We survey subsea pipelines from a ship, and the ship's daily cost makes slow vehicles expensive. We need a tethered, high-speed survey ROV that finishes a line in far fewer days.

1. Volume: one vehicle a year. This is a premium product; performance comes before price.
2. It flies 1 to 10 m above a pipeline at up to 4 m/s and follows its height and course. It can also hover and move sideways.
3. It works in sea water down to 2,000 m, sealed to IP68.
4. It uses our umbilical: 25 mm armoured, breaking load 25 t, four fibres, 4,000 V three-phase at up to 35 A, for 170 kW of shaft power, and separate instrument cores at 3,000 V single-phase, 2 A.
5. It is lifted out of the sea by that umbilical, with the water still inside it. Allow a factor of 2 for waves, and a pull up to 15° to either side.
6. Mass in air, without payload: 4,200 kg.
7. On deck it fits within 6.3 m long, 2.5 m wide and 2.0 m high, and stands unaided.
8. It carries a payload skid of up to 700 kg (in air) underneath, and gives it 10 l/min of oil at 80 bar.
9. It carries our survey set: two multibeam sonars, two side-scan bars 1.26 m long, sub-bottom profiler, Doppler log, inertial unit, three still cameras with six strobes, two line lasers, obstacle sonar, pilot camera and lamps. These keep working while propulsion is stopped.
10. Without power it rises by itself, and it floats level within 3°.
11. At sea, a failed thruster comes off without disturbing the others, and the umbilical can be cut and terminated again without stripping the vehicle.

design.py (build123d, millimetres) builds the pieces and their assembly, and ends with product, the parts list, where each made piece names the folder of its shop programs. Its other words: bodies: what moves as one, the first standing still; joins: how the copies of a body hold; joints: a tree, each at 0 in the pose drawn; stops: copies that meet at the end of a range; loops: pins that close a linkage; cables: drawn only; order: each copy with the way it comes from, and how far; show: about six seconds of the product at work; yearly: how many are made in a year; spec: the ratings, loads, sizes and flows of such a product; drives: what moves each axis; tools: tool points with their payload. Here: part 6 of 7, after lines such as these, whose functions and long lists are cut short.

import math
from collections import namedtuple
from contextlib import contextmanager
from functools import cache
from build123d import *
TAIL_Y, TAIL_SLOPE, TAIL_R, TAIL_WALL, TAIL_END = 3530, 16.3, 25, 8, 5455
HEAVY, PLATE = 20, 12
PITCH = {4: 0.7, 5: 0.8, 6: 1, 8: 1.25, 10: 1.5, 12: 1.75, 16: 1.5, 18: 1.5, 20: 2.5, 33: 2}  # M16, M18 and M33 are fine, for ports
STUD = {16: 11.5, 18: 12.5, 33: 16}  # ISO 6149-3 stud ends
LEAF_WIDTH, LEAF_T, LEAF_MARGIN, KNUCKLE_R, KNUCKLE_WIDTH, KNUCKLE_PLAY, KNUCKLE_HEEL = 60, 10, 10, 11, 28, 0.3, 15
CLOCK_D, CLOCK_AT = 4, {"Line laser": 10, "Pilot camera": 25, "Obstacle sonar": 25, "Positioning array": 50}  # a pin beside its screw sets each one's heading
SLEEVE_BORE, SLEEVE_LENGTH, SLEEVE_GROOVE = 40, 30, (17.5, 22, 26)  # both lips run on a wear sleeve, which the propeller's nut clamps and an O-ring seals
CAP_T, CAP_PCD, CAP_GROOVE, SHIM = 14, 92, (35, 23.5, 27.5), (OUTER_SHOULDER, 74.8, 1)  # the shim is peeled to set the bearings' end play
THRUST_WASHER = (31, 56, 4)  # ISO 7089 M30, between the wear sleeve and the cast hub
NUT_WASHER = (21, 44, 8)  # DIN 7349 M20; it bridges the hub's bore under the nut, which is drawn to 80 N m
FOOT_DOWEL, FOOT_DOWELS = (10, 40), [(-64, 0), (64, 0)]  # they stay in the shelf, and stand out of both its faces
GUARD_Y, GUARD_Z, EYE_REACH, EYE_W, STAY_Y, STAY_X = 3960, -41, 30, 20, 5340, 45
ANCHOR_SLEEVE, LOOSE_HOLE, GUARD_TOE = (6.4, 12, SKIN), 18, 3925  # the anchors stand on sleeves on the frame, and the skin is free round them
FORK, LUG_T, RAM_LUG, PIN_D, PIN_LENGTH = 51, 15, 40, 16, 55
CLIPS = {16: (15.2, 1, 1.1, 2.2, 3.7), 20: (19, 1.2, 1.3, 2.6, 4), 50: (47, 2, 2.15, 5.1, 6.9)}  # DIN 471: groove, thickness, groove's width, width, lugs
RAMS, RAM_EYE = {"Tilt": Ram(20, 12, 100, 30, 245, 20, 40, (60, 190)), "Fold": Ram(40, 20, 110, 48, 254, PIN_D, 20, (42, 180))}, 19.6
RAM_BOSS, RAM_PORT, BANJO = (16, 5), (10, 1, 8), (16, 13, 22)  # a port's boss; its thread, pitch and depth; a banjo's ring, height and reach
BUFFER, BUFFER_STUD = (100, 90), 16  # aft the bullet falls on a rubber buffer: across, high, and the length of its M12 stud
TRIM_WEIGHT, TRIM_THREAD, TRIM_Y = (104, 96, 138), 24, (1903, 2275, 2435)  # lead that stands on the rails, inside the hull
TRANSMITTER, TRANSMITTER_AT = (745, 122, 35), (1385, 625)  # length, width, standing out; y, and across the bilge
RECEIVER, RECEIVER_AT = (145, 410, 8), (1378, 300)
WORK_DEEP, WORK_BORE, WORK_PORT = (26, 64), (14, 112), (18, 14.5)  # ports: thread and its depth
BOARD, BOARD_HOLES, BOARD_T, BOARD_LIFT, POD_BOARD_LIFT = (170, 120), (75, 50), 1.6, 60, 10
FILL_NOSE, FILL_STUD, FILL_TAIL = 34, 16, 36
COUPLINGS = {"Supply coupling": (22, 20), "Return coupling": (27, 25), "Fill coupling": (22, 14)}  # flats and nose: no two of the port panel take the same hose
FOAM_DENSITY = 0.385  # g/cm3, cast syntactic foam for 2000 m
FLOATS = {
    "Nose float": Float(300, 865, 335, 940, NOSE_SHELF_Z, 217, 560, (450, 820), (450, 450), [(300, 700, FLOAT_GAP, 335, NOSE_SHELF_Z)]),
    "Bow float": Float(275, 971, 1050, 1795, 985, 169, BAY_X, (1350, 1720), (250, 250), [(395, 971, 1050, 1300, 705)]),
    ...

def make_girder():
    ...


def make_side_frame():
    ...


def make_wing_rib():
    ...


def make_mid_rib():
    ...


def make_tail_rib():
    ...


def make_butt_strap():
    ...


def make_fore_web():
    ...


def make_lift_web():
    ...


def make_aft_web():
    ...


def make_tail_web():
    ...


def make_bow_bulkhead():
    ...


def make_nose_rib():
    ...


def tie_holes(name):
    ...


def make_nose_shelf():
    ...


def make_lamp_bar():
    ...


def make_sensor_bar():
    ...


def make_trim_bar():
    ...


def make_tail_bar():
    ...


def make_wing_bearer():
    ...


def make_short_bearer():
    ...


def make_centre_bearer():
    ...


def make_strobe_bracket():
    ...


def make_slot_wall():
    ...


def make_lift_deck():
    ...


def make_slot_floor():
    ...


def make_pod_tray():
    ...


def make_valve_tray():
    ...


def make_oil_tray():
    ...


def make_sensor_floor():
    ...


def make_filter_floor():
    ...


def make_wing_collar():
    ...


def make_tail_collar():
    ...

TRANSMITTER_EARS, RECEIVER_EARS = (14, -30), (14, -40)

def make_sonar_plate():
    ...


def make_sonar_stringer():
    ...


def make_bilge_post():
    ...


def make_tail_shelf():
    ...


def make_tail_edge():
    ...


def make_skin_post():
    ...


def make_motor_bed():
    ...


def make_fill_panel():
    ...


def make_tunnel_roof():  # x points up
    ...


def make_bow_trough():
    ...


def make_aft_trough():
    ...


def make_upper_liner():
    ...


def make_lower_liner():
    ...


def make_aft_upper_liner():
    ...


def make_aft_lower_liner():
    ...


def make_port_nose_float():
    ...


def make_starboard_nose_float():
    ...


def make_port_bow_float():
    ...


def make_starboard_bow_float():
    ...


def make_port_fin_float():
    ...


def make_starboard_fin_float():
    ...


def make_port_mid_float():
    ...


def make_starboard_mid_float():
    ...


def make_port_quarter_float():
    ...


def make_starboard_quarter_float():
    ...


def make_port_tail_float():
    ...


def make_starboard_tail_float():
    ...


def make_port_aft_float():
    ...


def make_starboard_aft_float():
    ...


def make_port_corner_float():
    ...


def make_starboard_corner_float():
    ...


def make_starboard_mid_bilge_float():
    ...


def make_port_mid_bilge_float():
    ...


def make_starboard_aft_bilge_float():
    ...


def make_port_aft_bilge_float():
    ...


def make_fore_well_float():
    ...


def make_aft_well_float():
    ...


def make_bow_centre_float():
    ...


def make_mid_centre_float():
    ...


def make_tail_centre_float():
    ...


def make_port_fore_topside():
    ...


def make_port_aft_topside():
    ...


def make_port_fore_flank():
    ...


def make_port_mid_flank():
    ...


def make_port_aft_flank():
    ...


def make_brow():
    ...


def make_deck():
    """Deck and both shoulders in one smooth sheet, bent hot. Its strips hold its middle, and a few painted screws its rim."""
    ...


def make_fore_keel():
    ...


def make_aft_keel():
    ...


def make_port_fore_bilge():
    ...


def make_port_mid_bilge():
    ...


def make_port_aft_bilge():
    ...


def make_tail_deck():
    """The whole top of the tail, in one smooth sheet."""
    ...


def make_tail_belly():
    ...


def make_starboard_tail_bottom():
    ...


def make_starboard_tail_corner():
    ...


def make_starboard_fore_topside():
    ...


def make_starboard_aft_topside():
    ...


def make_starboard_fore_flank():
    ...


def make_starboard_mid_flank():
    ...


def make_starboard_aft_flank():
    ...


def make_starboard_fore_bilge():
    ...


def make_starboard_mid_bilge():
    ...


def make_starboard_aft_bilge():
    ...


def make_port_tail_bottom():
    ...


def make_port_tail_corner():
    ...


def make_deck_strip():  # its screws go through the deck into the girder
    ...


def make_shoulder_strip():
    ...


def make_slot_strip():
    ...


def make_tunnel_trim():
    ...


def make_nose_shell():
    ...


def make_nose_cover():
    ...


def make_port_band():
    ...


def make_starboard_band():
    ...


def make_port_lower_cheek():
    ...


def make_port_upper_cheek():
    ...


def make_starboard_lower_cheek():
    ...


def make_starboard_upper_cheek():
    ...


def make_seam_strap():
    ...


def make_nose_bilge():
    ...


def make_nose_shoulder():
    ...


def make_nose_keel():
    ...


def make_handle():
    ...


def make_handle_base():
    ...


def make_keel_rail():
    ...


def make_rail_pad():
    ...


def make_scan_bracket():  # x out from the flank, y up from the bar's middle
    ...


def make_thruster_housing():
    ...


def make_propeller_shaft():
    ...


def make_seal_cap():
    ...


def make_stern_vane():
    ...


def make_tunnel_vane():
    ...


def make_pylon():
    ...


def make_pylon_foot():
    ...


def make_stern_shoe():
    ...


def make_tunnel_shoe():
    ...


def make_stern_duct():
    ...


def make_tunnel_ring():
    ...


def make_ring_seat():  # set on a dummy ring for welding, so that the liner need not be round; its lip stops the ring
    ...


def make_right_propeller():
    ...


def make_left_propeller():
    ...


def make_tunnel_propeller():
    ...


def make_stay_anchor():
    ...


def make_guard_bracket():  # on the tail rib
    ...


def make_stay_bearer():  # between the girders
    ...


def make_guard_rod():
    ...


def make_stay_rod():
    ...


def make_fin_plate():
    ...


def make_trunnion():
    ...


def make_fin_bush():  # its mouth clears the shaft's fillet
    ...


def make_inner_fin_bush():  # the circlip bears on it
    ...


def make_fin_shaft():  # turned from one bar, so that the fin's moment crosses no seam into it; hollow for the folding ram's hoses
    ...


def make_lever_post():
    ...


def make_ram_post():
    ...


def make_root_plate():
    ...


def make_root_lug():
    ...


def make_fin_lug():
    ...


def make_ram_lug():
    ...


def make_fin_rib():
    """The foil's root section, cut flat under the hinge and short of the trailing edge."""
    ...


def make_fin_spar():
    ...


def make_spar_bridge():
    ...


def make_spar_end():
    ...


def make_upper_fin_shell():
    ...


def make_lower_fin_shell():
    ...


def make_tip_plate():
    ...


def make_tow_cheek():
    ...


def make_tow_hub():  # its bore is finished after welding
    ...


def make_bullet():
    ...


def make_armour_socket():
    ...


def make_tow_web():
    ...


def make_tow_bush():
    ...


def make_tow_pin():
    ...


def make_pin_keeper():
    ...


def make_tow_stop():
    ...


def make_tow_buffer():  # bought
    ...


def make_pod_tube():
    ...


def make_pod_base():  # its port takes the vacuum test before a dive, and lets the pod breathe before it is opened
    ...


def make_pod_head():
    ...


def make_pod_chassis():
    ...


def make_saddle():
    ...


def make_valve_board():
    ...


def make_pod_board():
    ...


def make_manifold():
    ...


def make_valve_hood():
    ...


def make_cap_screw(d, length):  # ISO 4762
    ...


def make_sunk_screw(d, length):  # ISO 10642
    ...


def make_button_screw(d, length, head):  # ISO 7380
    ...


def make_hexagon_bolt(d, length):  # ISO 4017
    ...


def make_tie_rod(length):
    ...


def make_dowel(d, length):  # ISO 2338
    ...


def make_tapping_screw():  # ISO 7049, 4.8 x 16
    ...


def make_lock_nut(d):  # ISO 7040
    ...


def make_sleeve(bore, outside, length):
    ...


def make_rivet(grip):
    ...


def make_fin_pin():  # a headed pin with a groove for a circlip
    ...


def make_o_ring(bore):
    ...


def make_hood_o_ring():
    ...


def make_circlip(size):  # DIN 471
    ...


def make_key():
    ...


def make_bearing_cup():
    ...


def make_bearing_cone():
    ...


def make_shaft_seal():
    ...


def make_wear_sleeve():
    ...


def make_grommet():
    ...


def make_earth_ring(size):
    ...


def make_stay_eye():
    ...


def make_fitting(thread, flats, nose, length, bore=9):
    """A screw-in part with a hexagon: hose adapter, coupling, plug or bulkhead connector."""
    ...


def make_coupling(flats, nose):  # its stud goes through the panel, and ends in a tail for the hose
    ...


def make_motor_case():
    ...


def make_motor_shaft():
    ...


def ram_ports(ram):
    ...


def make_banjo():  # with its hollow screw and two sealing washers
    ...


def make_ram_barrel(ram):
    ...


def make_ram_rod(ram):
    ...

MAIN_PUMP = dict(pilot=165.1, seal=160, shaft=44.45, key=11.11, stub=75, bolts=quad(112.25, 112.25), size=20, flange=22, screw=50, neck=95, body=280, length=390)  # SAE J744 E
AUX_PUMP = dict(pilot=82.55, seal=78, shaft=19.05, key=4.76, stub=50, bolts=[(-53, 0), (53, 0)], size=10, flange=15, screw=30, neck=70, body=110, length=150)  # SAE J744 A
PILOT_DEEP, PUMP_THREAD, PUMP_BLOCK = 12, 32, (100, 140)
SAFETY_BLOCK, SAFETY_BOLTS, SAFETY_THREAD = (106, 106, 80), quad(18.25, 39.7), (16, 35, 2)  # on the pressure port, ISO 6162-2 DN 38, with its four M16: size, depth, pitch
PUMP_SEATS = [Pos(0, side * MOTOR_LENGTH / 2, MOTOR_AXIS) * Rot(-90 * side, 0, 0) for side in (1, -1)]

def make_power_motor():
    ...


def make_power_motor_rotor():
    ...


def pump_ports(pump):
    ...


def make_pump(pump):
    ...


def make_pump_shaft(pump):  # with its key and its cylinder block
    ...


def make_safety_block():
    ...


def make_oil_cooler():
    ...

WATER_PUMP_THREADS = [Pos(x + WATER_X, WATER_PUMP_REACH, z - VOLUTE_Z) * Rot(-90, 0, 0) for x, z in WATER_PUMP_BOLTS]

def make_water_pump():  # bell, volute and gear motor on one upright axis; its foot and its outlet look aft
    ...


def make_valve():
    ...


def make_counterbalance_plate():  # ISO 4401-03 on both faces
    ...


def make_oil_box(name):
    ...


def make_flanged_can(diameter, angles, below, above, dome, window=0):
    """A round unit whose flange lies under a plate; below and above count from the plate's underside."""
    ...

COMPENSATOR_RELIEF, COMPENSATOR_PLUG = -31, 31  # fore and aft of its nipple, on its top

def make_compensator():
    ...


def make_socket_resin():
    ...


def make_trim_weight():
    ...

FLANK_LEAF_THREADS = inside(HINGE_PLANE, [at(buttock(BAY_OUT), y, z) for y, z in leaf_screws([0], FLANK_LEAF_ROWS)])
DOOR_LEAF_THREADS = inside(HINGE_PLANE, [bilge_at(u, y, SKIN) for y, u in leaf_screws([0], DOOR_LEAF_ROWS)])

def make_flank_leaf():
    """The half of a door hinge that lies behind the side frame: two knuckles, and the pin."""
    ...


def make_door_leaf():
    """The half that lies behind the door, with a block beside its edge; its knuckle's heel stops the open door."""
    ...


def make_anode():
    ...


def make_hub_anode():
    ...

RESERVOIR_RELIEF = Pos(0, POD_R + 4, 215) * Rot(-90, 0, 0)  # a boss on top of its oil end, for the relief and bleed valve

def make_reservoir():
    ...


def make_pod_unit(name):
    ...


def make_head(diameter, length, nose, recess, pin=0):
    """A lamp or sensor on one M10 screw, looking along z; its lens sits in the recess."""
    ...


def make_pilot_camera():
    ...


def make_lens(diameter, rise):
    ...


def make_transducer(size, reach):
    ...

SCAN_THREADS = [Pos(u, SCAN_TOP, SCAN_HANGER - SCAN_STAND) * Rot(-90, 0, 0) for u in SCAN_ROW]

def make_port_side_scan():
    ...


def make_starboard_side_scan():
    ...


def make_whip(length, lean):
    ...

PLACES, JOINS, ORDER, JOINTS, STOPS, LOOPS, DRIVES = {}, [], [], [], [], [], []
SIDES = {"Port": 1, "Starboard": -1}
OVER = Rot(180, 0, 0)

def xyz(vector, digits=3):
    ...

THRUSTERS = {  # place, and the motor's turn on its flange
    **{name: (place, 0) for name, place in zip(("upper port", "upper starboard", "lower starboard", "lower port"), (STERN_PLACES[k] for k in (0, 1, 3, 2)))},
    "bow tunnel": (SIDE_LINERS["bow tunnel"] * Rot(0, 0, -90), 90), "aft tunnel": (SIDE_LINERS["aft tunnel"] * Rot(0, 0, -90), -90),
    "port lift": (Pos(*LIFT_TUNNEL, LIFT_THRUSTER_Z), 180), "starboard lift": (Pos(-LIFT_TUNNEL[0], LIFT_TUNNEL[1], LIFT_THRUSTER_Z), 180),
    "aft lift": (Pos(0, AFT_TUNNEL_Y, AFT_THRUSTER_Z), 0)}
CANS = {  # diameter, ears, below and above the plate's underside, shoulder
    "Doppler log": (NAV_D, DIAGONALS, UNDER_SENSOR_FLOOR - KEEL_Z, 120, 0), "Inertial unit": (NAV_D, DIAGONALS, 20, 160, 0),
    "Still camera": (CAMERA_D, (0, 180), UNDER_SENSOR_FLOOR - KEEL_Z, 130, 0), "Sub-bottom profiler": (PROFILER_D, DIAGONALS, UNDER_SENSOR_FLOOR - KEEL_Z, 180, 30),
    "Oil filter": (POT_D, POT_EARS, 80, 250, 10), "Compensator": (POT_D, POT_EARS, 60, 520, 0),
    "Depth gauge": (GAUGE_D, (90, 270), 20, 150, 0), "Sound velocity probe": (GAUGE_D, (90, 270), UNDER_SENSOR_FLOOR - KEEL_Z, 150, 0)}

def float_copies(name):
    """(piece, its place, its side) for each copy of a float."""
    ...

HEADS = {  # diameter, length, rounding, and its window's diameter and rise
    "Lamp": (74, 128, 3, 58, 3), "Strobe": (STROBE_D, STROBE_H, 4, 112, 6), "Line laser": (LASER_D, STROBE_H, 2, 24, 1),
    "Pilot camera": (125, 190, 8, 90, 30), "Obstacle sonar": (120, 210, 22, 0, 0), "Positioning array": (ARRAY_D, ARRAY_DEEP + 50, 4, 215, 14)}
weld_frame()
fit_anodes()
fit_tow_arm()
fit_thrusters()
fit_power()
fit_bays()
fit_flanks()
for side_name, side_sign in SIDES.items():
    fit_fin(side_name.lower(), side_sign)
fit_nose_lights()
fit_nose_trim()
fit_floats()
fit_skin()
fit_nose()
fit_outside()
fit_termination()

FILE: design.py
def made(material, finish, *names):
    return {name: {"folder": name.lower().replace(" ", "_"), "material": material, "finish": finish} for name in names}


def paired(*names):
    return [f"{side} {name}" for name in names for side in SIDES]


def bought(what, finish, grams, material="aluminium 6061-T6", **words):
    return {"bought": what, "finish": finish, "material": material, "grams": grams, **words}


def thread(male, size, place, depth, pitch=None):
    return {"male": male, "d": size, "pitch": pitch or PITCH[size], "from": xyz(place.position), "to": xyz((place * Pos(0, 0, -depth)).position)}


def screw_in(what, size, grams, finish="stainless steel"):
    return bought(what, finish, grams, STAINLESS, threads=[thread(True, size, Location(), STUD[size])])


ALUMINIUM, PLATING, STAINLESS = "aluminium 6061-T6", "aluminium 5052-H32", "stainless steel 316"
YELLOW, PALE, BLUE, RED = "#f2c40c", "#c9d1d3", "#1560a8", "#8e2a1c"
STANDARDS = {"Cap screw": "ISO4762", "Sunk screw": "ISO10642", "Button screw": "ISO7380", "Bolt": "ISO4017", "Lock nut": "ISO7040", "Washer": "ISO7089", "Rivet": "RIVET", "Tie rod": "ROD", "Dowel": "ISO2338"}
ON_ONE_SCREW = [thread(False, 10, OVER, 22)]
IN_CAN = "in an oil-filled, compensated cover with a subsea connector, 2000 m"
MAIN_PUMP_NAME = "subsea variable piston pump 260 cm3, 350 bar, power-limited, SAE E; its pressure is set from 60 to 230 bar by a coil 24 V 0.8 A " + IN_CAN
TOOL_PUMP_NAME = "subsea variable piston pump 10 cm3, pressure-compensated at 100 bar, with relief, SAE A; standby coil 24 V 0.8 A " + IN_CAN
PIECES = {
    **made(ALUMINIUM, "aluminium", "Girder", "Side frame", "Wing rib", "Mid rib", "Tail rib", "Butt strap", "Fore web", "Lift web", "Aft web", "Tail web", "Bow bulkhead", "Nose rib", "Nose shelf",
           "Lamp bar", "Sensor bar", "Tail bar", "Wing bearer", "Centre bearer", "Short bearer", "Strobe bracket", "Lift deck", "Slot floor", "Pod tray", "Valve tray", "Oil tray", "Sensor floor",
           "Filter floor", "Wing collar", "Tail collar", "Sonar plate", "Sonar stringer", "Bilge post", "Tail shelf", "Skin post", "Scan bracket", "Motor bed", "Fill panel", "Tow stop", "Seam strap", "Stay anchor", "Guard rod", "Stay rod",
           "Guard bracket", "Stay bearer", "Pod chassis", "Trim bar"),
    **made(ALUMINIUM, YELLOW + " paint", "Slot wall", "Tail edge", "Thruster housing", "Stern vane", "Tunnel vane", "Pylon", "Pylon foot", "Stern shoe", "Tunnel shoe", "Tip plate"),
    **made(ALUMINIUM, "black anodised aluminium", "Seal cap", "Pod tube", "Pod base", "Pod head", "Manifold", "Valve hood", "Trunnion", "Fin plate"),
    **made(ALUMINIUM, "aluminium", "Keel rail"),
    **made(PLATING, "aluminium", "Nose shell", "Nose cover", "Nose bilge", "Nose shoulder", "Nose keel", *paired("lower cheek", "upper cheek", "band"), "Bow trough", "Aft trough", "Lower liner", "Aft lower liner", "Ring seat"),
    **made(PLATING, YELLOW + " paint", "Tunnel roof", "Upper liner"),
    **made(PLATING, BLUE + " paint", "Aft upper liner"),
    **made("aluminium A356", "aluminium", "Right propeller", "Left propeller", "Tunnel propeller"),  # the foundry treats them to T6
    **made(STAINLESS, "stainless steel", "Propeller shaft", "Fin shaft", "Lever post", "Ram post", "Root plate", "Root lug", "Fin lug", "Ram lug", "Fin spar", "Spar bridge", "Spar end",
           "Tow cheek", "Tow hub", "Tow web", "Bullet", "Armour socket", "Tow pin", "Pin keeper", "Handle", "Handle base"),
    **made(STAINLESS, YELLOW + " paint", "Fin rib"),
    **made("phosphor bronze", "bronze", "Tow bush"),
    **made("acetal (POM)", "white plastic", "Fin bush", "Inner fin bush"),
    **made("PP", YELLOW + " plastic", *paired("fore topside", "aft topside", "tail corner"), "Brow", "Deck", "Tail deck"),
    **made("PP", PALE + " plastic", *paired("fore flank", "mid flank", "aft flank", "fore bilge", "mid bilge", "aft bilge", "tail bottom"), "Fore keel", "Aft keel", "Tail belly"),
    **made("PP", "dark grey plastic", "Deck strip", "Shoulder strip", "Slot strip", "Tunnel trim", "Saddle"),
    **made("PA6", BLUE + " plastic", "Stern duct"),
    **made("acetal (POM)", BLUE + " plastic", "Tunnel ring"),  # it must not swell in its liner
    **made("ABS", YELLOW + " paint", "Upper fin shell", "Lower fin shell"),
    **made("PA6", "white plastic", "Rail pad"),
    **made("FR4", "green plastic", "Valve board", "Pod board"),
    **{piece: bought(f"cast syntactic buoyancy module for 2000 m, crush strength 30 MPa, {f.litres} l, {piece.lower()}", "dark grey plastic", round(1000 * f.litres * FOAM_DENSITY), "rigid syntactic epoxy")
       for name, f in FLOATS.items() for piece, _, _ in float_copies(name)},
    "Tow buffer": bought("rubber buffer 100 x 90, 600 J at 30 kN, on a stainless base with stud M12 x 16", "black rubber", 1100, "rubber CR", threads=[thread(True, 12, Location(), BUFFER_STUD)]),
    "Trim weight": bought("plastic-coated lead trim weight 138 x 104 x 96, with an M10 insert", "black plastic", 15000, "lead", threads=[thread(False, 10, Location(), TRIM_THREAD)]),
    **{name: bought("stainless block hinge 60 wide, pin 8, stop at 90 degrees, three M6 in each leaf", "stainless steel", grams, STAINLESS, threads=[thread(False, 6, place, LEAF_T) for place in places])
       for name, grams, places in (("Flank leaf", 380, FLANK_LEAF_THREADS), ("Door leaf", 940, DOOR_LEAF_THREADS))},
    **{name: {"bought": name.replace(kind, standard), "finish": "aluminium" if kind == "Rivet" else "stainless steel"} for name in PLACES for kind, standard in STANDARDS.items() if name.startswith(kind + " ")},
    **{name: {"bought": standard, "finish": YELLOW + " paint"}  # the heads in the yellow skin are painted with it
       for name, standard in (("Button screw M8x25", "ISO7380 M8x25"), ("Painted screw M8x25", "ISO10642 M8x25"), ("Painted screw M6x25", "ISO10642 M6x25"))},
    "Tapping screw": {"bought": "TAPPING 4.8x16", "finish": "stainless steel"},
    "Cap O-ring": {"bought": "ORING 70x3"}, "Motor O-ring": {"bought": "ORING 120x3"}, "Lid O-ring": {"bought": "ORING 165x3"}, "Sleeve O-ring": {"bought": "ORING 35x3"},
    "Main pump O-ring": {"bought": "ORING 160x3"}, "Tool pump O-ring": {"bought": "ORING 78x3"},
    "Hood O-ring": bought("O-ring 385 x 3, NBR", "black rubber", 10, "rubber NBR"),
    "Washer M20": bought("heavy washer DIN7349 M20, 21 x 44 x 8", "stainless steel", 75, STAINLESS),
    "Wide washer M12": bought("large washer ISO7093 M12, 37 x 3", "stainless steel", 22, STAINLESS),
    "Anchor sleeve": bought("spacer sleeve 6.4 x 12 x 12", "stainless steel", 8, STAINLESS),
    "Short spacer": bought("spacer sleeve 4.3 x 8 x 10", "aluminium", 1), "Long spacer": bought("spacer sleeve 4.3 x 8 x 60", "aluminium", 6),
    "Socket resin": bought("two-part socketing resin for wire rope, poured round the spread armour", "dark grey plastic", 330, "resin"),
    "Anode": bought("bolt-on sacrificial anode, aluminium-zinc-indium, 200 x 60 x 30", "aluminium", 900),
    "Hub anode": bought("bolt-on sacrificial anode, zinc, 70 x 28 x 20", "zinc", 220, "zinc"),
    "Bleed screw": bought("sealing screw M6x8 with an O-ring under its head", "stainless steel", 3, STAINLESS, threads=[thread(True, 6, Location(), 8)]),
    "Key": bought("parallel key DIN6885 A 8 x 7 x 56", "stainless steel", 24, STAINLESS),
    **{f"Circlip {size}": bought(f"shaft circlip DIN 471 {size} x {thick:g}, groove {groove:g} x {wide:g}", "stainless steel", round(size**2 / 250, 1), "stainless spring steel 301", flexible=True)
       for size, (groove, thick, wide, _, _) in CLIPS.items()},
    "Bearing cup": bought("taper roller bearing 32009, 45 x 75 x 20", "steel", 115, "bearing steel 100Cr6"),
    "Bearing cone": bought("taper roller bearing 32009, 45 x 75 x 20", "steel", 225, "bearing steel 100Cr6"),
    "Bearing shim": bought("laminated shim 66 x 74.8 x 1, peeled in steps of 0.05", "stainless steel", 6, STAINLESS),
    "Shaft seal": bought("rotary pressure shaft seal 45 x 60 x 7, FKM, 6 bar at 1500 rpm", "black rubber", 18, "rubber FKM"),
    "Sea seal": bought("rotary shaft seal DIN3760 45 x 60 x 7, NBR, stainless spring", "black rubber", 15, "rubber NBR"),
    "Wear sleeve": bought("shaft wear sleeve 40 x 45 x 30, stainless with a plunge-ground chromium oxide coat, 1200 HV, Ra 0.3", "dark grey steel", 78, STAINLESS),
    "Grommet": bought("push-in cable grommet 12 x 30 x 12, EPDM", "black rubber", 10, "rubber EPDM"),
    "Hinge bush": bought("wrapped plain bush 16 x 18 x 20", "bronze", 8, "phosphor bronze"),
    "Fin pin": bought("headed pin 16 x 55 with circlip groove, stainless 17-4PH H1150", "stainless steel", 95, "stainless steel 17-4PH"),
    "Stay eye": bought("rod eye 8, male M10", "stainless steel", 100, STAINLESS, threads=[thread(True, 10, Pos(EYE_REACH, 0, 0) * Rot(0, -90, 0), 20)]),
    "Hose adapter": screw_in("hose adapter ISO6149 M18x1.5, with O-ring", 18, 70), "Port plug": screw_in("screw plug ISO6149 M18x1.5, with O-ring", 18, 45),
    "Banjo": bought("banjo hose end M10x1, 315 bar, with hollow screw and sealing washers", "stainless steel", 30, STAINLESS, threads=[thread(True, RAM_PORT[0], Location(), RAM_PORT[2] - 1, RAM_PORT[1])]),
    "Gallery adapter": screw_in("hose adapter ISO6149 M33x2, with O-ring", 33, 260), "Gallery plug": screw_in("screw plug ISO6149 M33x2, with O-ring", 33, 200),
    **{name: bought(f"bulkhead quick coupling {kind}, M16x1.5, with hose tail", "stainless steel", grams, STAINLESS, threads=[thread(True, 16, Location(), FILL_STUD)])
       for name, kind, grams in zip(COUPLINGS, ("ISO16028 flat-face 6.3", "ISO16028 flat-face 12.5", "ISO7241 B 1/4"), (120, 170, 90))},
    "Relief valve": screw_in("subsea relief and bleed valve, opens at 1 bar, 20 l/min at 1.5 bar, ISO6149 M18x1.5, with O-ring", 18, 70),
    "Bulkhead connector": screw_in("subsea bulkhead connector for 24 V and Ethernet, keyed 18 mm shell, 16 contacts of 5 A, M16x1.5", 16, 90, "black rubber"),
    "Mains inlet": screw_in("subsea bulkhead connector, keyed 21 mm shell, 3 pins, 600 V 15 A, M16x1.5", 16, 110, "red rubber"),
    "Lamp outlet": screw_in("subsea bulkhead connector, keyed 24 mm shell, 12 sockets, 600 V 5 A, M16x1.5", 16, 130, "red rubber"),
    "Fibre connector": screw_in("subsea optical bulkhead connector, two fibres, M16x1.5", 16, 110),
    "Earth ring M4": bought("bare crimp ring terminal M4, 1.5-2.5 mm2", "tin", 0.7, "copper, tinned"), "Earth ring M10": bought("bimetal cable lug M10, 10 mm2, aluminium palm, sealed barrel", "aluminium", 12),
    # The motor's case oil fills the bearing housing and keeps it above the sea's pressure: by 1.4 bar when warm, by 2.5 when cold.
    "Thruster motor": bought("bent-axis piston motor 56 cm3, 400 bar, without shaft seal, ISO3019-2 flange 125 B4, keyed shaft 30", YELLOW + " paint", 17000, "cast iron"),
    "Thruster motor shaft": bought("bent-axis piston motor 56 cm3, 400 bar, without shaft seal, ISO3019-2 flange 125 B4, keyed shaft 30", "steel", 1000, "alloy steel 42CrMo4"),
    **{f"{kind} ram {part}": bought(f"subsea hydraulic cylinder {RAMS[kind].bore}/{RAMS[kind].rod} x {RAMS[kind].stroke}, 250 bar{more}", finish, mass, STAINLESS,
                                    **({"threads": [thread(False, RAM_PORT[0], port, RAM_PORT[2], RAM_PORT[1]) for port in ram_ports(RAMS[kind])]} if part == "barrel" else {}))
       for kind, more, grams in (("Tilt", ", with stroke sensor", (850, 300)), ("Fold", "", (1650, 750))) for part, finish, mass in zip(("barrel", "rod"), ("stainless steel", "chrome"), grams)},
    "Power motor": bought("oil-filled subsea motor 4000 V three-phase 170 kW, 1770 rpm", "dark grey paint", 350000,
                          threads=[thread(False, pump["size"], seat * Pos(x, y), PUMP_THREAD) for seat, pump in zip(PUMP_SEATS, (MAIN_PUMP, AUX_PUMP)) for x, y in pump["bolts"]]),
    "Power motor rotor": bought("oil-filled subsea motor 4000 V three-phase 170 kW, 1770 rpm", "steel", 170000, "alloy steel 42CrMo4"),
    "Main pump": bought(MAIN_PUMP_NAME, "black paint", 114000, "cast iron",
                        threads=[thread(False, SAFETY_THREAD[0], pump_ports(MAIN_PUMP)[0] * Pos(x, y), *SAFETY_THREAD[1:]) for x, y in SAFETY_BOLTS]),
    "Main pump shaft": bought(MAIN_PUMP_NAME, "steel", 11000, "alloy steel 42CrMo4"),
    "Tool pump": bought(TOOL_PUMP_NAME, "black paint", 7400, "cast iron"),
    "Tool pump shaft": bought(TOOL_PUMP_NAME, "steel", 1600, "alloy steel 42CrMo4"),
    "Thruster valve": bought("proportional valve ISO4401-03, 80 l/min, A and B to tank in the centre, two coils 24 V 0.8 A", "blue paint", 1700, "cast iron"),
    "Ram valve": bought("proportional valve ISO4401-03, 4 l/min, A and B to tank in the centre, two coils 24 V 0.8 A", "blue paint", 1700, "cast iron"),
    "Counterbalance plate": bought("sandwich plate ISO4401-03, 45 high, with counterbalance valves in A and B that hold the load and relieve at 250 bar", "aluminium", 850),
    "Junction box": bought("oil-filled termination box 4000 V, with plugs for motor cores, instrument cores and four fibres", "aluminium", 38000),
    "Transformer": bought("oil-filled transformer 3000 V to 230 V, 5 kVA, two secondaries fused at 8 A", "aluminium", 85000),
    "Safety block": bought("subsea pump safety block 500 l/min, relief valve 250 bar; normally open unloading valve 24 V 0.8 A and pressure sensor " + IN_CAN, "stainless steel", 7500, STAINLESS),
    "Oil cooler": bought("welded plate oil cooler for sea water, 4.2 m2, 25 bar, 3.5 kW/K at 400 l/min of oil and 300 l/min of water", "stainless steel", 22000, "titanium grade 2"),
    "Water pump": bought("submersible sea-water pump 300 l/min at 0.8 bar, with hydraulic gear motor and flow regulator 8 l/min, 60 to 250 bar", "bronze", 5500, "phosphor bronze",
                         threads=[thread(False, 8, place, 18) for place in WATER_PUMP_THREADS]),
    "Reservoir": bought("spring-loaded oil reservoir 13 l, 0.5 bar, with level, temperature and water sensors on RS-485, 24 V 1 W", "black plastic", 24000,
                       threads=[thread(False, WORK_PORT[0], RESERVOIR_RELIEF, WORK_PORT[1])]),
    "Oil filter": bought("oil filter 10 micron, 315 bar, with bypass", "stainless steel", 11000, STAINLESS),
    "Compensator": bought("pressure compensator 3 l, 0.5 bar, with level sensor on RS-485 and subsea connector, 24 V 0.5 W", "black plastic", 6200, "acetal (POM)",
                          threads=[thread(False, WORK_PORT[0], Pos(0, COMPENSATOR_RELIEF, CANS["Compensator"][3]), WORK_PORT[1])]),
    "Pod supply": bought("conduction-cooled power supply 230 V to 24 V 25 A, fused", "aluminium", 900),
    "Fibre multiplexer": bought("fibre multiplexer, gigabit Ethernet switch, RS-485, trigger and time pulse, 24 V 10 W", "aluminium", 300),
    "Lamp switch": bought("three-channel two-pole switch 230 V, fuses 2 A, earth leakage trip, RS-485, 24 V 1 W", "grey plastic", 250, "PC V0"),
    "Doppler log": bought("Doppler velocity log 24 V 8 W", "dark grey plastic", 9000), "Inertial unit": bought("inertial navigation unit 24 V 20 W", "dark grey paint", 12000),
    "Depth gauge": bought("quartz pressure gauge, 2000 m, 0.01%, RS-485, 24 V 1 W", "stainless steel", 1000, "titanium grade 2"),
    "Sound velocity probe": bought("sound velocity and temperature probe, RS-485, 24 V 1 W", "stainless steel", 1000, "titanium grade 2"),
    "Sub-bottom profiler": bought("sub-bottom profiler 24 V 60 W", "black rubber", 35000),
    "Still camera": bought("subsea still camera 24 V 12 W, Ethernet and trigger", "dark grey paint", 3200), "Camera port": bought("subsea still camera 24 V 12 W, Ethernet and trigger", "clear", 60, "glass"),
    "Multibeam transmitter": bought("multibeam sonar transmitter 24 V 60 W", RED + " plastic", 16000), "Multibeam receiver": bought("multibeam sonar receiver 24 V 25 W", RED + " plastic", 9000),
    **{name: bought("side-scan sonar array 24 V 30 W, " + name.split()[0].lower(), "black plastic", 15000, threads=[thread(False, 8, place, 18) for place in SCAN_THREADS]) for name in paired("side scan")},
    **{name + part: piece for name, what, finish, grams, window in (
        ("Lamp", "subsea LED lamp 230 V 250 W, 28000 lm, with dimmer", "black anodised aluminium", 800, "clear"), ("Strobe", "subsea LED strobe 24 V 25 W mean", "dark grey paint", 3200, "clear"),
        ("Line laser", "subsea line laser 24 V 5 W", "black anodised aluminium", 400, "clear"), ("Pilot camera", "subsea pan and tilt camera 24 V 12 W", "dark grey paint", 3800, "clear"),
        ("Obstacle sonar", "scanning sonar 24 V 10 W", "black plastic", 4000, None), ("Positioning array", "acoustic positioning transceiver 24 V 15 W", RED + " paint", 11000, "black rubber"))
       for part, piece in (("", bought(what, finish, grams, threads=ON_ONE_SCREW)), (" window", bought(what, window, round(HEADS[name][3]**2 * (4 + HEADS[name][4] / 2) * 0.0015), "glass" if window == "clear" else "rubber"))) if piece["finish"]},
    **{name: bought(what, "stainless steel", 120, STAINLESS, threads=[thread(True, 8, Location(), 28)]) for name, what in (("Nose whip", "whip aerial 700 with battery beacon, M8 stud"), ("Tail whip", "whip aerial 500 with battery beacon, M8 stud"))},
}
for name in ("Wing bearer", "Centre bearer", "Short bearer"):  # the tie rods' threads
    PIECES[name]["threads"] = [thread(False, 12, Location(), HEAVY)]
for name, held, thick in (("Nose shelf", "Nose float", HEAVY), ("Wing collar", "Fin float", PLATE), ("Valve tray", "Mid bilge float", PLATE), ("Oil tray", "Aft bilge float", PLATE)):
    PIECES[name]["threads"] = [thread(False, 12, Pos(x, y, thick / 2), thick) for x, y in tie_holes(held)]
MASS, PAYLOAD, FIN_LIFT = 4200, 700, 2800  # kg, kg, and N on a fin that is tilted fully at top speed
TRAPPED_WATER, SNATCH = 3300, 2  # kg still aboard as the hull leaves the sea; the factor for waves
HOIST = round((MASS + TRAPPED_WATER) * SNATCH * 9.81, -4)  # N; it is also 3 g on the drained vehicle with its payload
STERNS, TUNNELS = list(THRUSTERS)[:4], list(THRUSTERS)[4:]


def spin(names, angle):
    return {name: -angle if name in ("upper port", "lower port") else angle for name in names}


if __name__ == "__main__":
    girder = make_girder()
    fore_web = make_fore_web()
    lift_web = make_lift_web()
    aft_web = make_aft_web()
    tail_web = make_tail_web()
    lift_deck = make_lift_deck()
    sensor_floor = make_sensor_floor()
    filter_floor = make_filter_floor()
    tail_collar = make_tail_collar()
    centre_bearer = make_centre_bearer()
    stay_bearer = make_stay_bearer()
    slot_floor = make_slot_floor()
    slot_wall = make_slot_wall()
    tow_stop = make_tow_stop()
    short_bearer = make_short_bearer()
    aft_upper_liner = make_aft_upper_liner()
    aft_lower_liner = make_aft_lower_liner()
    wing_rib = make_wing_rib()
    mid_rib = make_mid_rib()
    tail_rib = make_tail_rib()
    pod_tray = make_pod_tray()
    valve_tray = make_valve_tray()
    oil_tray = make_oil_tray()
    wing_collar = make_wing_collar()
    wing_bearer = make_wing_bearer()
    tail_bar = make_tail_bar()
    side_frame = make_side_frame()
    guard_bracket = make_guard_bracket()
    butt_strap = make_butt_strap()
    upper_liner = make_upper_liner()
    lower_liner = make_lower_liner()
    sonar_plate = make_sonar_plate()
    sonar_stringer = make_sonar_stringer()
    bilge_post = make_bilge_post()
    fill_panel = make_fill_panel()
    bow_trough = make_bow_trough()
    tunnel_roof = make_tunnel_roof()

    ring_seat = make_ring_seat()
    aft_trough = make_aft_trough()
    tail_shelf = make_tail_shelf()
    tail_edge = make_tail_edge()
    skin_post = make_skin_post()
    bow_bulkhead = make_bow_bulkhead()
    nose_rib = make_nose_rib()
    nose_shelf = make_nose_shelf()
    lamp_bar = make_lamp_bar()
    sensor_bar = make_sensor_bar()
    trim_bar = make_trim_bar()
    strobe_bracket = make_strobe_bracket()
    anode = make_anode()
    bolt_m8x16 = make_hexagon_bolt(8, 16)
    bullet = make_bullet()
    tow_cheek = make_tow_cheek()
    tow_hub = make_tow_hub()
    tow_web = make_tow_web()
    tow_bush = make_tow_bush()
    tow_pin = make_tow_pin()
    pin_keeper = make_pin_keeper()
    tow_buffer = make_tow_buffer()
    bolt_m12x30 = make_hexagon_bolt(12, 30)
    dowel_10x40 = make_dowel(*FOOT_DOWEL)
    thruster_housing = make_thruster_housing()
    stern_vane = make_stern_vane()
    stern_shoe = make_stern_shoe()
    pylon = make_pylon()
    pylon_foot = make_pylon_foot()
    bearing_cone = make_bearing_cone()
    bearing_cup = make_bearing_cup()
    propeller_shaft = make_propeller_shaft()
    bearing_shim = make_sleeve(*SHIM)
    sleeve_o_ring = make_o_ring(2 * SLEEVE_GROOVE[0])
    wear_sleeve = make_wear_sleeve()
    seal_cap = make_seal_cap()
    shaft_seal = make_shaft_seal()
    sea_seal = make_shaft_seal()
    cap_o_ring = make_o_ring(70)
    cap_screw_m6x25 = make_cap_screw(6, 25)
    bleed_screw = make_button_screw(6, 8, 10.5)
    hub_anode = make_hub_anode()
    cap_screw_m6x16 = make_cap_screw(6, 16)
    washer_m30 = make_sleeve(*THRUST_WASHER)
    key = make_key()
    left_propeller = make_left_propeller()
    washer_m20 = make_sleeve(*NUT_WASHER)
    lock_nut_m20 = make_lock_nut(20)
    stern_duct = make_stern_duct()
    cap_screw_m8x40 = make_cap_screw(8, 40)
    thruster_motor = make_motor_case()
    thruster_motor_shaft = make_motor_shaft()
    motor_o_ring = make_o_ring(120)
    bolt_m12x40 = make_hexagon_bolt(12, 40)
    right_propeller = make_right_propeller()
    tunnel_vane = make_tunnel_vane()
    tunnel_shoe = make_tunnel_shoe()
    tunnel_propeller = make_tunnel_propeller()
    tunnel_ring = make_tunnel_ring()
    bolt_m8x20 = make_hexagon_bolt(8, 20)
    earth_ring_m10 = make_earth_ring(10)
    cap_screw_m10x12 = make_cap_screw(10, 12)
    junction_box = make_oil_box("Junction box")
    cap_screw_m10x25 = make_cap_screw(10, 25)
    transformer = make_oil_box("Transformer")
    motor_bed = make_motor_bed()
    power_motor = make_power_motor()
    power_motor_rotor = make_power_motor_rotor()
    main_pump = make_pump(MAIN_PUMP)
    main_pump_shaft = make_pump_shaft(MAIN_PUMP)
    main_pump_o_ring = make_o_ring(MAIN_PUMP["seal"])
    bolt_m20x50 = make_hexagon_bolt(20, 50)
    tool_pump = make_pump(AUX_PUMP)
    tool_pump_shaft = make_pump_shaft(AUX_PUMP)
    tool_pump_o_ring = make_o_ring(AUX_PUMP["seal"])
    bolt_m10x30 = make_hexagon_bolt(10, 30)
    cap_screw_m10x40 = make_cap_screw(10, 40)
    safety_block = make_safety_block()
    cap_screw_m16x110 = make_cap_screw(16, 110)
    water_pump = make_water_pump()
    bolt_m8x35 = make_hexagon_bolt(8, 35)
    oil_cooler = make_oil_cooler()
    bolt_m12x25 = make_hexagon_bolt(12, 25)
    compensator = make_compensator()
    relief_valve = make_fitting(18, 22, 16, 24, 5)
    cap_screw_m8x20 = make_cap_screw(8, 20)
    oil_filter = make_flanged_can(*CANS["Oil filter"])
    supply_coupling = make_coupling(*COUPLINGS["Supply coupling"])
    return_coupling = make_coupling(*COUPLINGS["Return coupling"])
    fill_coupling = make_coupling(*COUPLINGS["Fill coupling"])
    doppler_log = make_flanged_can(*CANS["Doppler log"])
    inertial_unit = make_flanged_can(*CANS["Inertial unit"])
    still_camera = make_flanged_can(*CANS["Still camera"], 70)
    camera_port = make_lens(70, 12)
    sub_bottom_profiler = make_flanged_can(*CANS["Sub-bottom profiler"])
    depth_gauge = make_flanged_can(*CANS["Depth gauge"])
    sound_velocity_probe = make_flanged_can(*CANS["Sound velocity probe"])
    saddle = make_saddle()
    pod_tube = make_pod_tube()
    pod_base = make_pod_base()
    lid_o_ring = make_o_ring(165)
    cap_screw_m6x35 = make_cap_screw(6, 35)
    pod_head = make_pod_head()
    fibre_connector = make_fitting(16, 19, 18, 40)
    mains_inlet = make_fitting(16, 22, 21, 40)
    bulkhead_connector = make_fitting(16, 19, 18, 40)
    lamp_outlet = make_fitting(16, 25, 24, 40)
    pod_chassis = make_pod_chassis()
    pod_supply = make_pod_unit("Pod supply")
    cap_screw_m4x50 = make_cap_screw(4, 50)
    fibre_multiplexer = make_pod_unit("Fibre multiplexer")
    cap_screw_m4x40 = make_cap_screw(4, 40)
    lamp_switch = make_pod_unit("Lamp switch")
    short_spacer = make_sleeve(4.3, 8, POD_BOARD_LIFT)
    pod_board = make_pod_board()
    cap_screw_m4x20 = make_cap_screw(4, 20)
    earth_ring_m4 = make_earth_ring(4)
    cap_screw_m4x6 = make_cap_screw(4, 6)
    port_plug = make_fitting(18, 22, 0, 0)
    cap_screw_m10x250 = make_cap_screw(10, 250)
    manifold = make_manifold()
    gallery_adapter = make_fitting(33, 41, 33, 35, 23)
    gallery_plug = make_fitting(33, 41, 0, 0)
    hose_adapter = make_fitting(18, 22, 18, 30, 11)
    thruster_valve = make_valve()
    counterbalance_plate = make_counterbalance_plate()
    ram_valve = make_valve()
    cap_screw_m5x55 = make_cap_screw(5, 55)
    cap_screw_m5x100 = make_cap_screw(5, 100)
    long_spacer = make_sleeve(4.3, 8, BOARD_LIFT)
    valve_board = make_valve_board()
    cap_screw_m4x70 = make_cap_screw(4, 70)
    valve_hood = make_valve_hood()
    hood_o_ring = make_hood_o_ring()
    cap_screw_m10x30 = make_cap_screw(10, 30)
    reservoir = make_reservoir()
    multibeam_transmitter = make_transducer(TRANSMITTER, TRANSMITTER_EARS)
    multibeam_receiver = make_transducer(RECEIVER, RECEIVER_EARS)
    port_fore_flank = make_port_fore_flank()
    sunk_screw_m8x25 = make_sunk_screw(8, 25)
    starboard_fore_flank = make_starboard_fore_flank()
    port_mid_flank = make_port_mid_flank()
    starboard_mid_flank = make_starboard_mid_flank()
    port_aft_flank = make_port_aft_flank()
    starboard_aft_flank = make_starboard_aft_flank()
    port_fore_topside = make_port_fore_topside()
    painted_screw_m8x25 = make_sunk_screw(8, 25)
    starboard_fore_topside = make_starboard_fore_topside()
    port_aft_topside = make_port_aft_topside()
    starboard_aft_topside = make_starboard_aft_topside()
    trunnion = make_trunnion()
    fin_plate = make_fin_plate()
    sunk_screw_m10x25 = make_sunk_screw(10, 25)
    fin_bush = make_fin_bush()
    inner_fin_bush = make_inner_fin_bush()
    root_plate = make_root_plate()
    fin_shaft = make_fin_shaft()
    lever_post = make_lever_post()
    root_lug = make_root_lug()
    ram_lug = make_ram_lug()
    circlip_50 = make_circlip(50)
    ram_post = make_ram_post()
    sunk_screw_m8x20 = make_sunk_screw(8, 20)
    tilt_ram_barrel = make_ram_barrel(RAMS["Tilt"])
    tilt_ram_rod = make_ram_rod(RAMS["Tilt"])
    banjo = make_banjo()
    circlip_20 = make_circlip(20)
    fin_rib = make_fin_rib()
    fin_lug = make_fin_lug()
    hinge_bush = make_sleeve(PIN_D + 0.03, PIN_D + 2.03, HEAVY)
    fin_spar = make_fin_spar()
    spar_bridge = make_spar_bridge()
    spar_end = make_spar_end()
    fin_pin = make_fin_pin()
    circlip_16 = make_circlip(16)
    fold_ram_barrel = make_ram_barrel(RAMS["Fold"])
    fold_ram_rod = make_ram_rod(RAMS["Fold"])
    upper_fin_shell = make_upper_fin_shell()
    lower_fin_shell = make_lower_fin_shell()
    tip_plate = make_tip_plate()
    sunk_screw_m5x16 = make_sunk_screw(5, 16)
    lamp = make_head(*HEADS["Lamp"][:4])
    lamp_window = make_lens(*HEADS["Lamp"][3:])
    strobe = make_head(*HEADS["Strobe"][:4])
    strobe_window = make_lens(*HEADS["Strobe"][3:])
    line_laser = make_head(*HEADS["Line laser"][:4], CLOCK_AT["Line laser"])
    line_laser_window = make_lens(*HEADS["Line laser"][3:])
    port_nose_float = make_port_nose_float()
    tie_rod_m12x450 = make_tie_rod(450)
    wide_washer_m12 = make_sleeve(13, 37, 3)
    lock_nut_m12 = make_lock_nut(12)
    starboard_nose_float = make_starboard_nose_float()
    port_bow_float = make_port_bow_float()
    tie_rod_m12x250 = make_tie_rod(250)
    starboard_bow_float = make_starboard_bow_float()
    port_fin_float = make_port_fin_float()
    tie_rod_m12x480 = make_tie_rod(480)
    starboard_fin_float = make_starboard_fin_float()
    port_mid_float = make_port_mid_float()
    tie_rod_m12x550 = make_tie_rod(550)
    starboard_mid_float = make_starboard_mid_float()
    port_quarter_float = make_port_quarter_float()
    tie_rod_m12x180 = make_tie_rod(180)
    starboard_quarter_float = make_starboard_quarter_float()
    port_aft_float = make_port_aft_float()
    tie_rod_m12x700 = make_tie_rod(700)
    starboard_aft_float = make_starboard_aft_float()
    port_tail_float = make_port_tail_float()
    tie_rod_m12x400 = make_tie_rod(400)
    starboard_tail_float = make_starboard_tail_float()
    port_corner_float = make_port_corner_float()
    starboard_corner_float = make_starboard_corner_float()
    port_mid_bilge_float = make_port_mid_bilge_float()
    tie_rod_m12x150 = make_tie_rod(150)
    starboard_mid_bilge_float = make_starboard_mid_bilge_float()
    port_aft_bilge_float = make_port_aft_bilge_float()
    starboard_aft_bilge_float = make_starboard_aft_bilge_float()
    fore_well_float = make_fore_well_float()
    tie_rod_m12x320 = make_tie_rod(320)
    aft_well_float = make_aft_well_float()
    bow_centre_float = make_bow_centre_float()
    tie_rod_m12x350 = make_tie_rod(350)
    mid_centre_float = make_mid_centre_float()
    tail_centre_float = make_tail_centre_float()
    port_tail_corner = make_port_tail_corner()
    port_tail_bottom = make_port_tail_bottom()
    handle_base = make_handle_base()
    handle = make_handle()
    button_screw_m6x30 = make_button_screw(6, 30, 10.5)
    lock_nut_m6 = make_lock_nut(6)
    starboard_tail_corner = make_starboard_tail_corner()
    starboard_tail_bottom = make_starboard_tail_bottom()
    tail_deck = make_tail_deck()
    tail_whip = make_whip(500, TAIL_SLOPE)
    lock_nut_m8 = make_lock_nut(8)
    button_screw_m8x25 = make_button_screw(8, 25, 14)
    anchor_sleeve = make_sleeve(*ANCHOR_SLEEVE)
    stay_anchor = make_stay_anchor()
    tunnel_trim = make_tunnel_trim()
    tapping_screw = make_tapping_screw()
    tail_belly = make_tail_belly()
    fore_keel = make_fore_keel()
    aft_keel = make_aft_keel()
    deck = make_deck()
    port_fore_bilge = make_port_fore_bilge()
    starboard_fore_bilge = make_starboard_fore_bilge()
    port_mid_bilge = make_port_mid_bilge()
    door_leaf = make_door_leaf()
    flank_leaf = make_flank_leaf()
    sunk_screw_m6x25 = make_sunk_screw(6, 25)
    sunk_screw_m6x35 = make_sunk_screw(6, 35)
    port_aft_bilge = make_port_aft_bilge()
    starboard_mid_bilge = make_starboard_mid_bilge()
    starboard_aft_bilge = make_starboard_aft_bilge()
    deck_strip = make_deck_strip()
    sunk_screw_m6x30 = make_sunk_screw(6, 30)
    shoulder_strip = make_shoulder_strip()
    slot_strip = make_slot_strip()
    nose_shell = make_nose_shell()
    nose_keel = make_nose_keel()
    nose_bilge = make_nose_bilge()
    port_lower_cheek = make_port_lower_cheek()
    seam_strap = make_seam_strap()
    rivet_5x9 = make_rivet(9)
    starboard_lower_cheek = make_starboard_lower_cheek()
    button_screw_m6x20 = make_button_screw(6, 20, 10.5)
    button_screw_m6x16 = make_button_screw(6, 16, 10.5)
    pilot_camera = make_pilot_camera()
    pilot_camera_window = make_lens(*HEADS["Pilot camera"][3:])
    nose_cover = make_nose_cover()
    nose_shoulder = make_nose_shoulder()
    port_upper_cheek = make_port_upper_cheek()
    port_band = make_port_band()
    rivet_5x6 = make_rivet(6)
    starboard_upper_cheek = make_starboard_upper_cheek()
    starboard_band = make_starboard_band()
    nose_whip = make_whip(670, 0)
    button_screw_m5x10 = make_button_screw(5, 10, 9.5)
    obstacle_sonar = make_head(*HEADS["Obstacle sonar"][:4], CLOCK_AT["Obstacle sonar"])
    positioning_array = make_head(*HEADS["Positioning array"][:4], CLOCK_AT["Positioning array"])
    positioning_array_window = make_lens(*HEADS["Positioning array"][3:])
    brow = make_brow()
    painted_screw_m6x25 = make_sunk_screw(6, 25)
    guard_rod = make_guard_rod()
    stay_eye = make_stay_eye()
    stay_rod = make_stay_rod()
    grommet = make_grommet()
    scan_bracket = make_scan_bracket()
    sunk_screw_m8x40 = make_sunk_screw(8, 40)
    port_side_scan = make_port_side_scan()
    cap_screw_m8x25 = make_cap_screw(8, 25)
    keel_rail = make_keel_rail()
    rail_pad = make_rail_pad()
    trim_weight = make_trim_weight()
    starboard_side_scan = make_starboard_side_scan()
    armour_socket = make_armour_socket()
    socket_resin = make_socket_resin()
    assembly = Compound(children=[
        *[place * girder for place in PLACES["Girder"]],  # Girder
        *[place * fore_web for place in PLACES["Fore web"]],  # Fore web
        *[place * lift_web for place in PLACES["Lift web"]],  # Lift web
        *[place * aft_web for place in PLACES["Aft web"]],  # Aft web
        *[place * tail_web for place in PLACES["Tail web"]],  # Tail web
        *[place * lift_deck for place in PLACES["Lift deck"]],  # Lift deck
        *[place * sensor_floor for place in PLACES["Sensor floor"]],  # Sensor floor
        *[place * filter_floor for place in PLACES["Filter floor"]],  # Filter floor
        *[place * tail_collar for place in PLACES["Tail collar"]],  # Tail collar
        *[place * centre_bearer for place in PLACES["Centre bearer"]],  # Centre bearer
        *[place * stay_bearer for place in PLACES["Stay bearer"]],  # Stay bearer
        *[place * slot_floor for place in PLACES["Slot floor"]],  # Slot floor
        *[place * slot_wall for place in PLACES["Slot wall"]],  # Slot wall
        *[place * tow_stop for place in PLACES["Tow stop"]],  # Tow stop
        *[place * short_bearer for place in PLACES["Short bearer"]],  # Short bearer
        *[place * aft_upper_liner for place in PLACES["Aft upper liner"]],  # Aft upper liner
        *[place * aft_lower_liner for place in PLACES["Aft lower liner"]],  # Aft lower liner
        *[place * wing_rib for place in PLACES["Wing rib"]],  # Wing rib
        *[place * mid_rib for place in PLACES["Mid rib"]],  # Mid rib
        *[place * tail_rib for place in PLACES["Tail rib"]],  # Tail rib
        *[place * pod_tray for place in PLACES["Pod tray"]],  # Pod tray
        *[place * valve_tray for place in PLACES["Valve tray"]],  # Valve tray
        *[place * oil_tray for place in PLACES["Oil tray"]],  # Oil tray
        *[place * wing_collar for place in PLACES["Wing collar"]],  # Wing collar
        *[place * wing_bearer for place in PLACES["Wing bearer"]],  # Wing bearer
        *[place * tail_bar for place in PLACES["Tail bar"]],  # Tail bar
        *[place * side_frame for place in PLACES["Side frame"]],  # Side frame
        *[place * guard_bracket for place in PLACES["Guard bracket"]],  # Guard bracket
        *[place * butt_strap for place in PLACES["Butt strap"]],  # Butt strap
        *[place * upper_liner for place in PLACES["Upper liner"]],  # Upper liner
        *[place * lower_liner for place in PLACES["Lower liner"]],  # Lower liner
        *[place * sonar_plate for place in PLACES["Sonar plate"]],  # Sonar plate
        *[place * sonar_stringer for place in PLACES["Sonar stringer"]],  # Sonar stringer
        *[place * bilge_post for place in PLACES["Bilge post"]],  # Bilge post
        *[place * fill_panel for place in PLACES["Fill panel"]],  # Fill panel
        *[place * bow_trough for place in PLACES["Bow trough"]],  # Bow trough
        *[place * tunnel_roof for place in PLACES["Tunnel roof"]],  # Tunnel roof
        *[place * ring_seat for place in PLACES["Ring seat"]],  # Ring seat
        *[place * aft_trough for place in PLACES["Aft trough"]],  # Aft trough
        *[place * tail_shelf for place in PLACES["Tail shelf"]],  # Tail shelf
        *[place * tail_edge for place in PLACES["Tail edge"]],  # Tail edge
        *[place * skin_post for place in PLACES["Skin post"]],  # Skin post
        *[place * bow_bulkhead for place in PLACES["Bow bulkhead"]],  # Bow bulkhead
        *[place * nose_rib for place in PLACES["Nose rib"]],  # Nose rib
        *[place * nose_shelf for place in PLACES["Nose shelf"]],  # Nose shelf
        *[place * lamp_bar for place in PLACES["Lamp bar"]],  # Lamp bar
        *[place * sensor_bar for place in PLACES["Sensor bar"]],  # Sensor bar
        *[place * trim_bar for place in PLACES["Trim bar"]],  # Trim bar
        *[place * strobe_bracket for place in PLACES["Strobe bracket"]],  # Strobe bracket
        *[place * anode for place in PLACES["Anode"]],  # Anode
        *[place * bolt_m8x16 for place in PLACES["Bolt M8x16"]],  # Bolt M8x16
        *[place * bullet for place in PLACES["Bullet"]],  # Bullet
        *[place * tow_cheek for place in PLACES["Tow cheek"]],  # Tow cheek
        *[place * tow_hub for place in PLACES["Tow hub"]],  # Tow hub
        *[place * tow_web for place in PLACES["Tow web"]],  # Tow web
        *[place * tow_bush for place in PLACES["Tow bush"]],  # Tow bush
        *[place * tow_pin for place in PLACES["Tow pin"]],  # Tow pin
        *[place * pin_keeper for place in PLACES["Pin keeper"]],  # Pin keeper
        *[place * tow_buffer for place in PLACES["Tow buffer"]],  # Tow buffer
        *[place * bolt_m12x30 for place in PLACES["Bolt M12x30"]],  # Bolt M12x30
        *[place * dowel_10x40 for place in PLACES["Dowel 10x40"]],  # Dowel 10x40
        *[place * thruster_housing for place in PLACES["Thruster housing"]],  # Thruster housing
        *[place * stern_vane for place in PLACES["Stern vane"]],  # Stern vane
        *[place * stern_shoe for place in PLACES["Stern shoe"]],  # Stern shoe
        *[place * pylon for place in PLACES["Pylon"]],  # Pylon
        *[place * pylon_foot for place in PLACES["Pylon foot"]],  # Pylon foot
        *[place * bearing_cone for place in PLACES["Bearing cone"]],  # Bearing cone
        *[place * bearing_cup for place in PLACES["Bearing cup"]],  # Bearing cup
        *[place * propeller_shaft for place in PLACES["Propeller shaft"]],  # Propeller shaft
        *[place * bearing_shim for place in PLACES["Bearing shim"]],  # Bearing shim
        *[place * sleeve_o_ring for place in PLACES["Sleeve O-ring"]],  # Sleeve O-ring
        *[place * wear_sleeve for place in PLACES["Wear sleeve"]],  # Wear sleeve
        *[place * seal_cap for place in PLACES["Seal cap"]],  # Seal cap
        *[place * shaft_seal for place in PLACES["Shaft seal"]],  # Shaft seal
        *[place * sea_seal for place in PLACES["Sea seal"]],  # Sea seal
        *[place * cap_o_ring for place in PLACES["Cap O-ring"]],  # Cap O-ring
        *[place * cap_screw_m6x25 for place in PLACES["Cap screw M6x25"]],  # Cap screw M6x25
        *[place * bleed_screw for place in PLACES["Bleed screw"]],  # Bleed screw
        *[place * hub_anode for place in PLACES["Hub anode"]],  # Hub anode
        *[place * cap_screw_m6x16 for place in PLACES["Cap screw M6x16"]],  # Cap screw M6x16
        *[place * washer_m30 for place in PLACES["Washer M30"]],  # Washer M30
        *[place * key for place in PLACES["Key"]],  # Key
        *[place * left_propeller for place in PLACES["Left propeller"]],  # Left propeller
        *[place * washer_m20 for place in PLACES["Washer M20"]],  # Washer M20
        *[place * lock_nut_m20 for place in PLACES["Lock nut M20"]],  # Lock nut M20
        *[place * stern_duct for place in PLACES["Stern duct"]],  # Stern duct
        *[place * cap_screw_m8x40 for place in PLACES["Cap screw M8x40"]],  # Cap screw M8x40
        *[place * thruster_motor for place in PLACES["Thruster motor"]],  # Thruster motor
        *[place * thruster_motor_shaft for place in PLACES["Thruster motor shaft"]],  # Thruster motor shaft
        *[place * motor_o_ring for place in PLACES["Motor O-ring"]],  # Motor O-ring
        *[place * bolt_m12x40 for place in PLACES["Bolt M12x40"]],  # Bolt M12x40
        *[place * right_propeller for place in PLACES["Right propeller"]],  # Right propeller
        *[place * tunnel_vane for place in PLACES["Tunnel vane"]],  # Tunnel vane
        *[place * tunnel_shoe for place in PLACES["Tunnel shoe"]],  # Tunnel shoe
        *[place * tunnel_propeller for place in PLACES["Tunnel propeller"]],  # Tunnel propeller
        *[place * tunnel_ring for place in PLACES["Tunnel ring"]],  # Tunnel ring
        *[place * bolt_m8x20 for place in PLACES["Bolt M8x20"]],  # Bolt M8x20
        *[place * earth_ring_m10 for place in PLACES["Earth ring M10"]],  # Earth ring M10
        *[place * cap_screw_m10x12 for place in PLACES["Cap screw M10x12"]],  # Cap screw M10x12
        *[place * junction_box for place in PLACES["Junction box"]],  # Junction box
        *[place * cap_screw_m10x25 for place in PLACES["Cap screw M10x25"]],  # Cap screw M10x25
        *[place * transformer for place in PLACES["Transformer"]],  # Transformer
        *[place * motor_bed for place in PLACES["Motor bed"]],  # Motor bed
        *[place * power_motor for place in PLACES["Power motor"]],  # Power motor
        *[place * power_motor_rotor for place in PLACES["Power motor rotor"]],  # Power motor rotor
        *[place * main_pump for place in PLACES["Main pump"]],  # Main pump
        *[place * main_pump_shaft for place in PLACES["Main pump shaft"]],  # Main pump shaft
        *[place * main_pump_o_ring for place in PLACES["Main pump O-ring"]],  # Main pump O-ring
        *[place * bolt_m20x50 for place in PLACES["Bolt M20x50"]],  # Bolt M20x50
        *[place * tool_pump for place in PLACES["Tool pump"]],  # Tool pump
        *[place * tool_pump_shaft for place in PLACES["Tool pump shaft"]],  # Tool pump shaft
        *[place * tool_pump_o_ring for place in PLACES["Tool pump O-ring"]],  # Tool pump O-ring
        *[place * bolt_m10x30 for place in PLACES["Bolt M10x30"]],  # Bolt M10x30
        *[place * cap_screw_m10x40 for place in PLACES["Cap screw M10x40"]],  # Cap screw M10x40
        *[place * safety_block for place in PLACES["Safety block"]],  # Safety block
        *[place * cap_screw_m16x110 for place in PLACES["Cap screw M16x110"]],  # Cap screw M16x110
        *[place * water_pump for place in PLACES["Water pump"]],  # Water pump
        *[place * bolt_m8x35 for place in PLACES["Bolt M8x35"]],  # Bolt M8x35
        *[place * oil_cooler for place in PLACES["Oil cooler"]],  # Oil cooler
        *[place * bolt_m12x25 for place in PLACES["Bolt M12x25"]],  # Bolt M12x25
        *[place * compensator for place in PLACES["Compensator"]],  # Compensator
        *[place * relief_valve for place in PLACES["Relief valve"]],  # Relief valve
        *[place * cap_screw_m8x20 for place in PLACES["Cap screw M8x20"]],  # Cap screw M8x20
        *[place * oil_filter for place in PLACES["Oil filter"]],  # Oil filter
        *[place * supply_coupling for place in PLACES["Supply coupling"]],  # Supply coupling
        *[place * return_coupling for place in PLACES["Return coupling"]],  # Return coupling
        *[place * fill_coupling for place in PLACES["Fill coupling"]],  # Fill coupling
        *[place * doppler_log for place in PLACES["Doppler log"]],  # Doppler log
        *[place * inertial_unit for place in PLACES["Inertial unit"]],  # Inertial unit
        *[place * still_camera for place in PLACES["Still camera"]],  # Still camera
        *[place * camera_port for place in PLACES["Camera port"]],  # Camera port
        *[place * sub_bottom_profiler for place in PLACES["Sub-bottom profiler"]],  # Sub-bottom profiler
        *[place * depth_gauge for place in PLACES["Depth gauge"]],  # Depth gauge
        *[place * sound_velocity_probe for place in PLACES["Sound velocity probe"]],  # Sound velocity probe
        *[place * saddle for place in PLACES["Saddle"]],  # Saddle
        *[place * pod_tube for place in PLACES["Pod tube"]],  # Pod tube
        *[place * pod_base for place in PLACES["Pod base"]],  # Pod base
        *[place * lid_o_ring for place in PLACES["Lid O-ring"]],  # Lid O-ring
        *[place * cap_screw_m6x35 for place in PLACES["Cap screw M6x35"]],  # Cap screw M6x35
        *[place * pod_head for place in PLACES["Pod head"]],  # Pod head
        *[place * fibre_connector for place in PLACES["Fibre connector"]],  # Fibre connector
        *[place * mains_inlet for place in PLACES["Mains inlet"]],  # Mains inlet
        *[place * bulkhead_connector for place in PLACES["Bulkhead connector"]],  # Bulkhead connector
        *[place * lamp_outlet for place in PLACES["Lamp outlet"]],  # Lamp outlet
        *[place * pod_chassis for place in PLACES["Pod chassis"]],  # Pod chassis
        *[place * pod_supply for place in PLACES["Pod supply"]],  # Pod supply
        *[place * cap_screw_m4x50 for place in PLACES["Cap screw M4x50"]],  # Cap screw M4x50
        *[place * fibre_multiplexer for place in PLACES["Fibre multiplexer"]],  # Fibre multiplexer
        *[place * cap_screw_m4x40 for place in PLACES["Cap screw M4x40"]],  # Cap screw M4x40
        *[place * lamp_switch for place in PLACES["Lamp switch"]],  # Lamp switch
        *[place * short_spacer for place in PLACES["Short spacer"]],  # Short spacer
        *[place * pod_board for place in PLACES["Pod board"]],  # Pod board
        *[place * cap_screw_m4x20 for place in PLACES["Cap screw M4x20"]],  # Cap screw M4x20
        *[place * earth_ring_m4 for place in PLACES["Earth ring M4"]],  # Earth ring M4
        *[place * cap_screw_m4x6 for place in PLACES["Cap screw M4x6"]],  # Cap screw M4x6
        *[place * port_plug for place in PLACES["Port plug"]],  # Port plug
        *[place * cap_screw_m10x250 for place in PLACES["Cap screw M10x250"]],  # Cap screw M10x250
        *[place * manifold for place in PLACES["Manifold"]],  # Manifold
        *[place * gallery_adapter for place in PLACES["Gallery adapter"]],  # Gallery adapter
        *[place * gallery_plug for place in PLACES["Gallery plug"]],  # Gallery plug
        *[place * hose_adapter for place in PLACES["Hose adapter"]],  # Hose adapter
        *[place * thruster_valve for place in PLACES["Thruster valve"]],  # Thruster valve
        *[place * counterbalance_plate for place in PLACES["Counterbalance plate"]],  # Counterbalance plate
        *[place * ram_valve for place in PLACES["Ram valve"]],  # Ram valve
        *[place * cap_screw_m5x55 for place in PLACES["Cap screw M5x55"]],  # Cap screw M5x55
        *[place * cap_screw_m5x100 for place in PLACES["Cap screw M5x100"]],  # Cap screw M5x100
        *[place * long_spacer for place in PLACES["Long spacer"]],  # Long spacer
        *[place * valve_board for place in PLACES["Valve board"]],  # Valve board
        *[place * cap_screw_m4x70 for place in PLACES["Cap screw M4x70"]],  # Cap screw M4x70
        *[place * valve_hood for place in PLACES["Valve hood"]],  # Valve hood
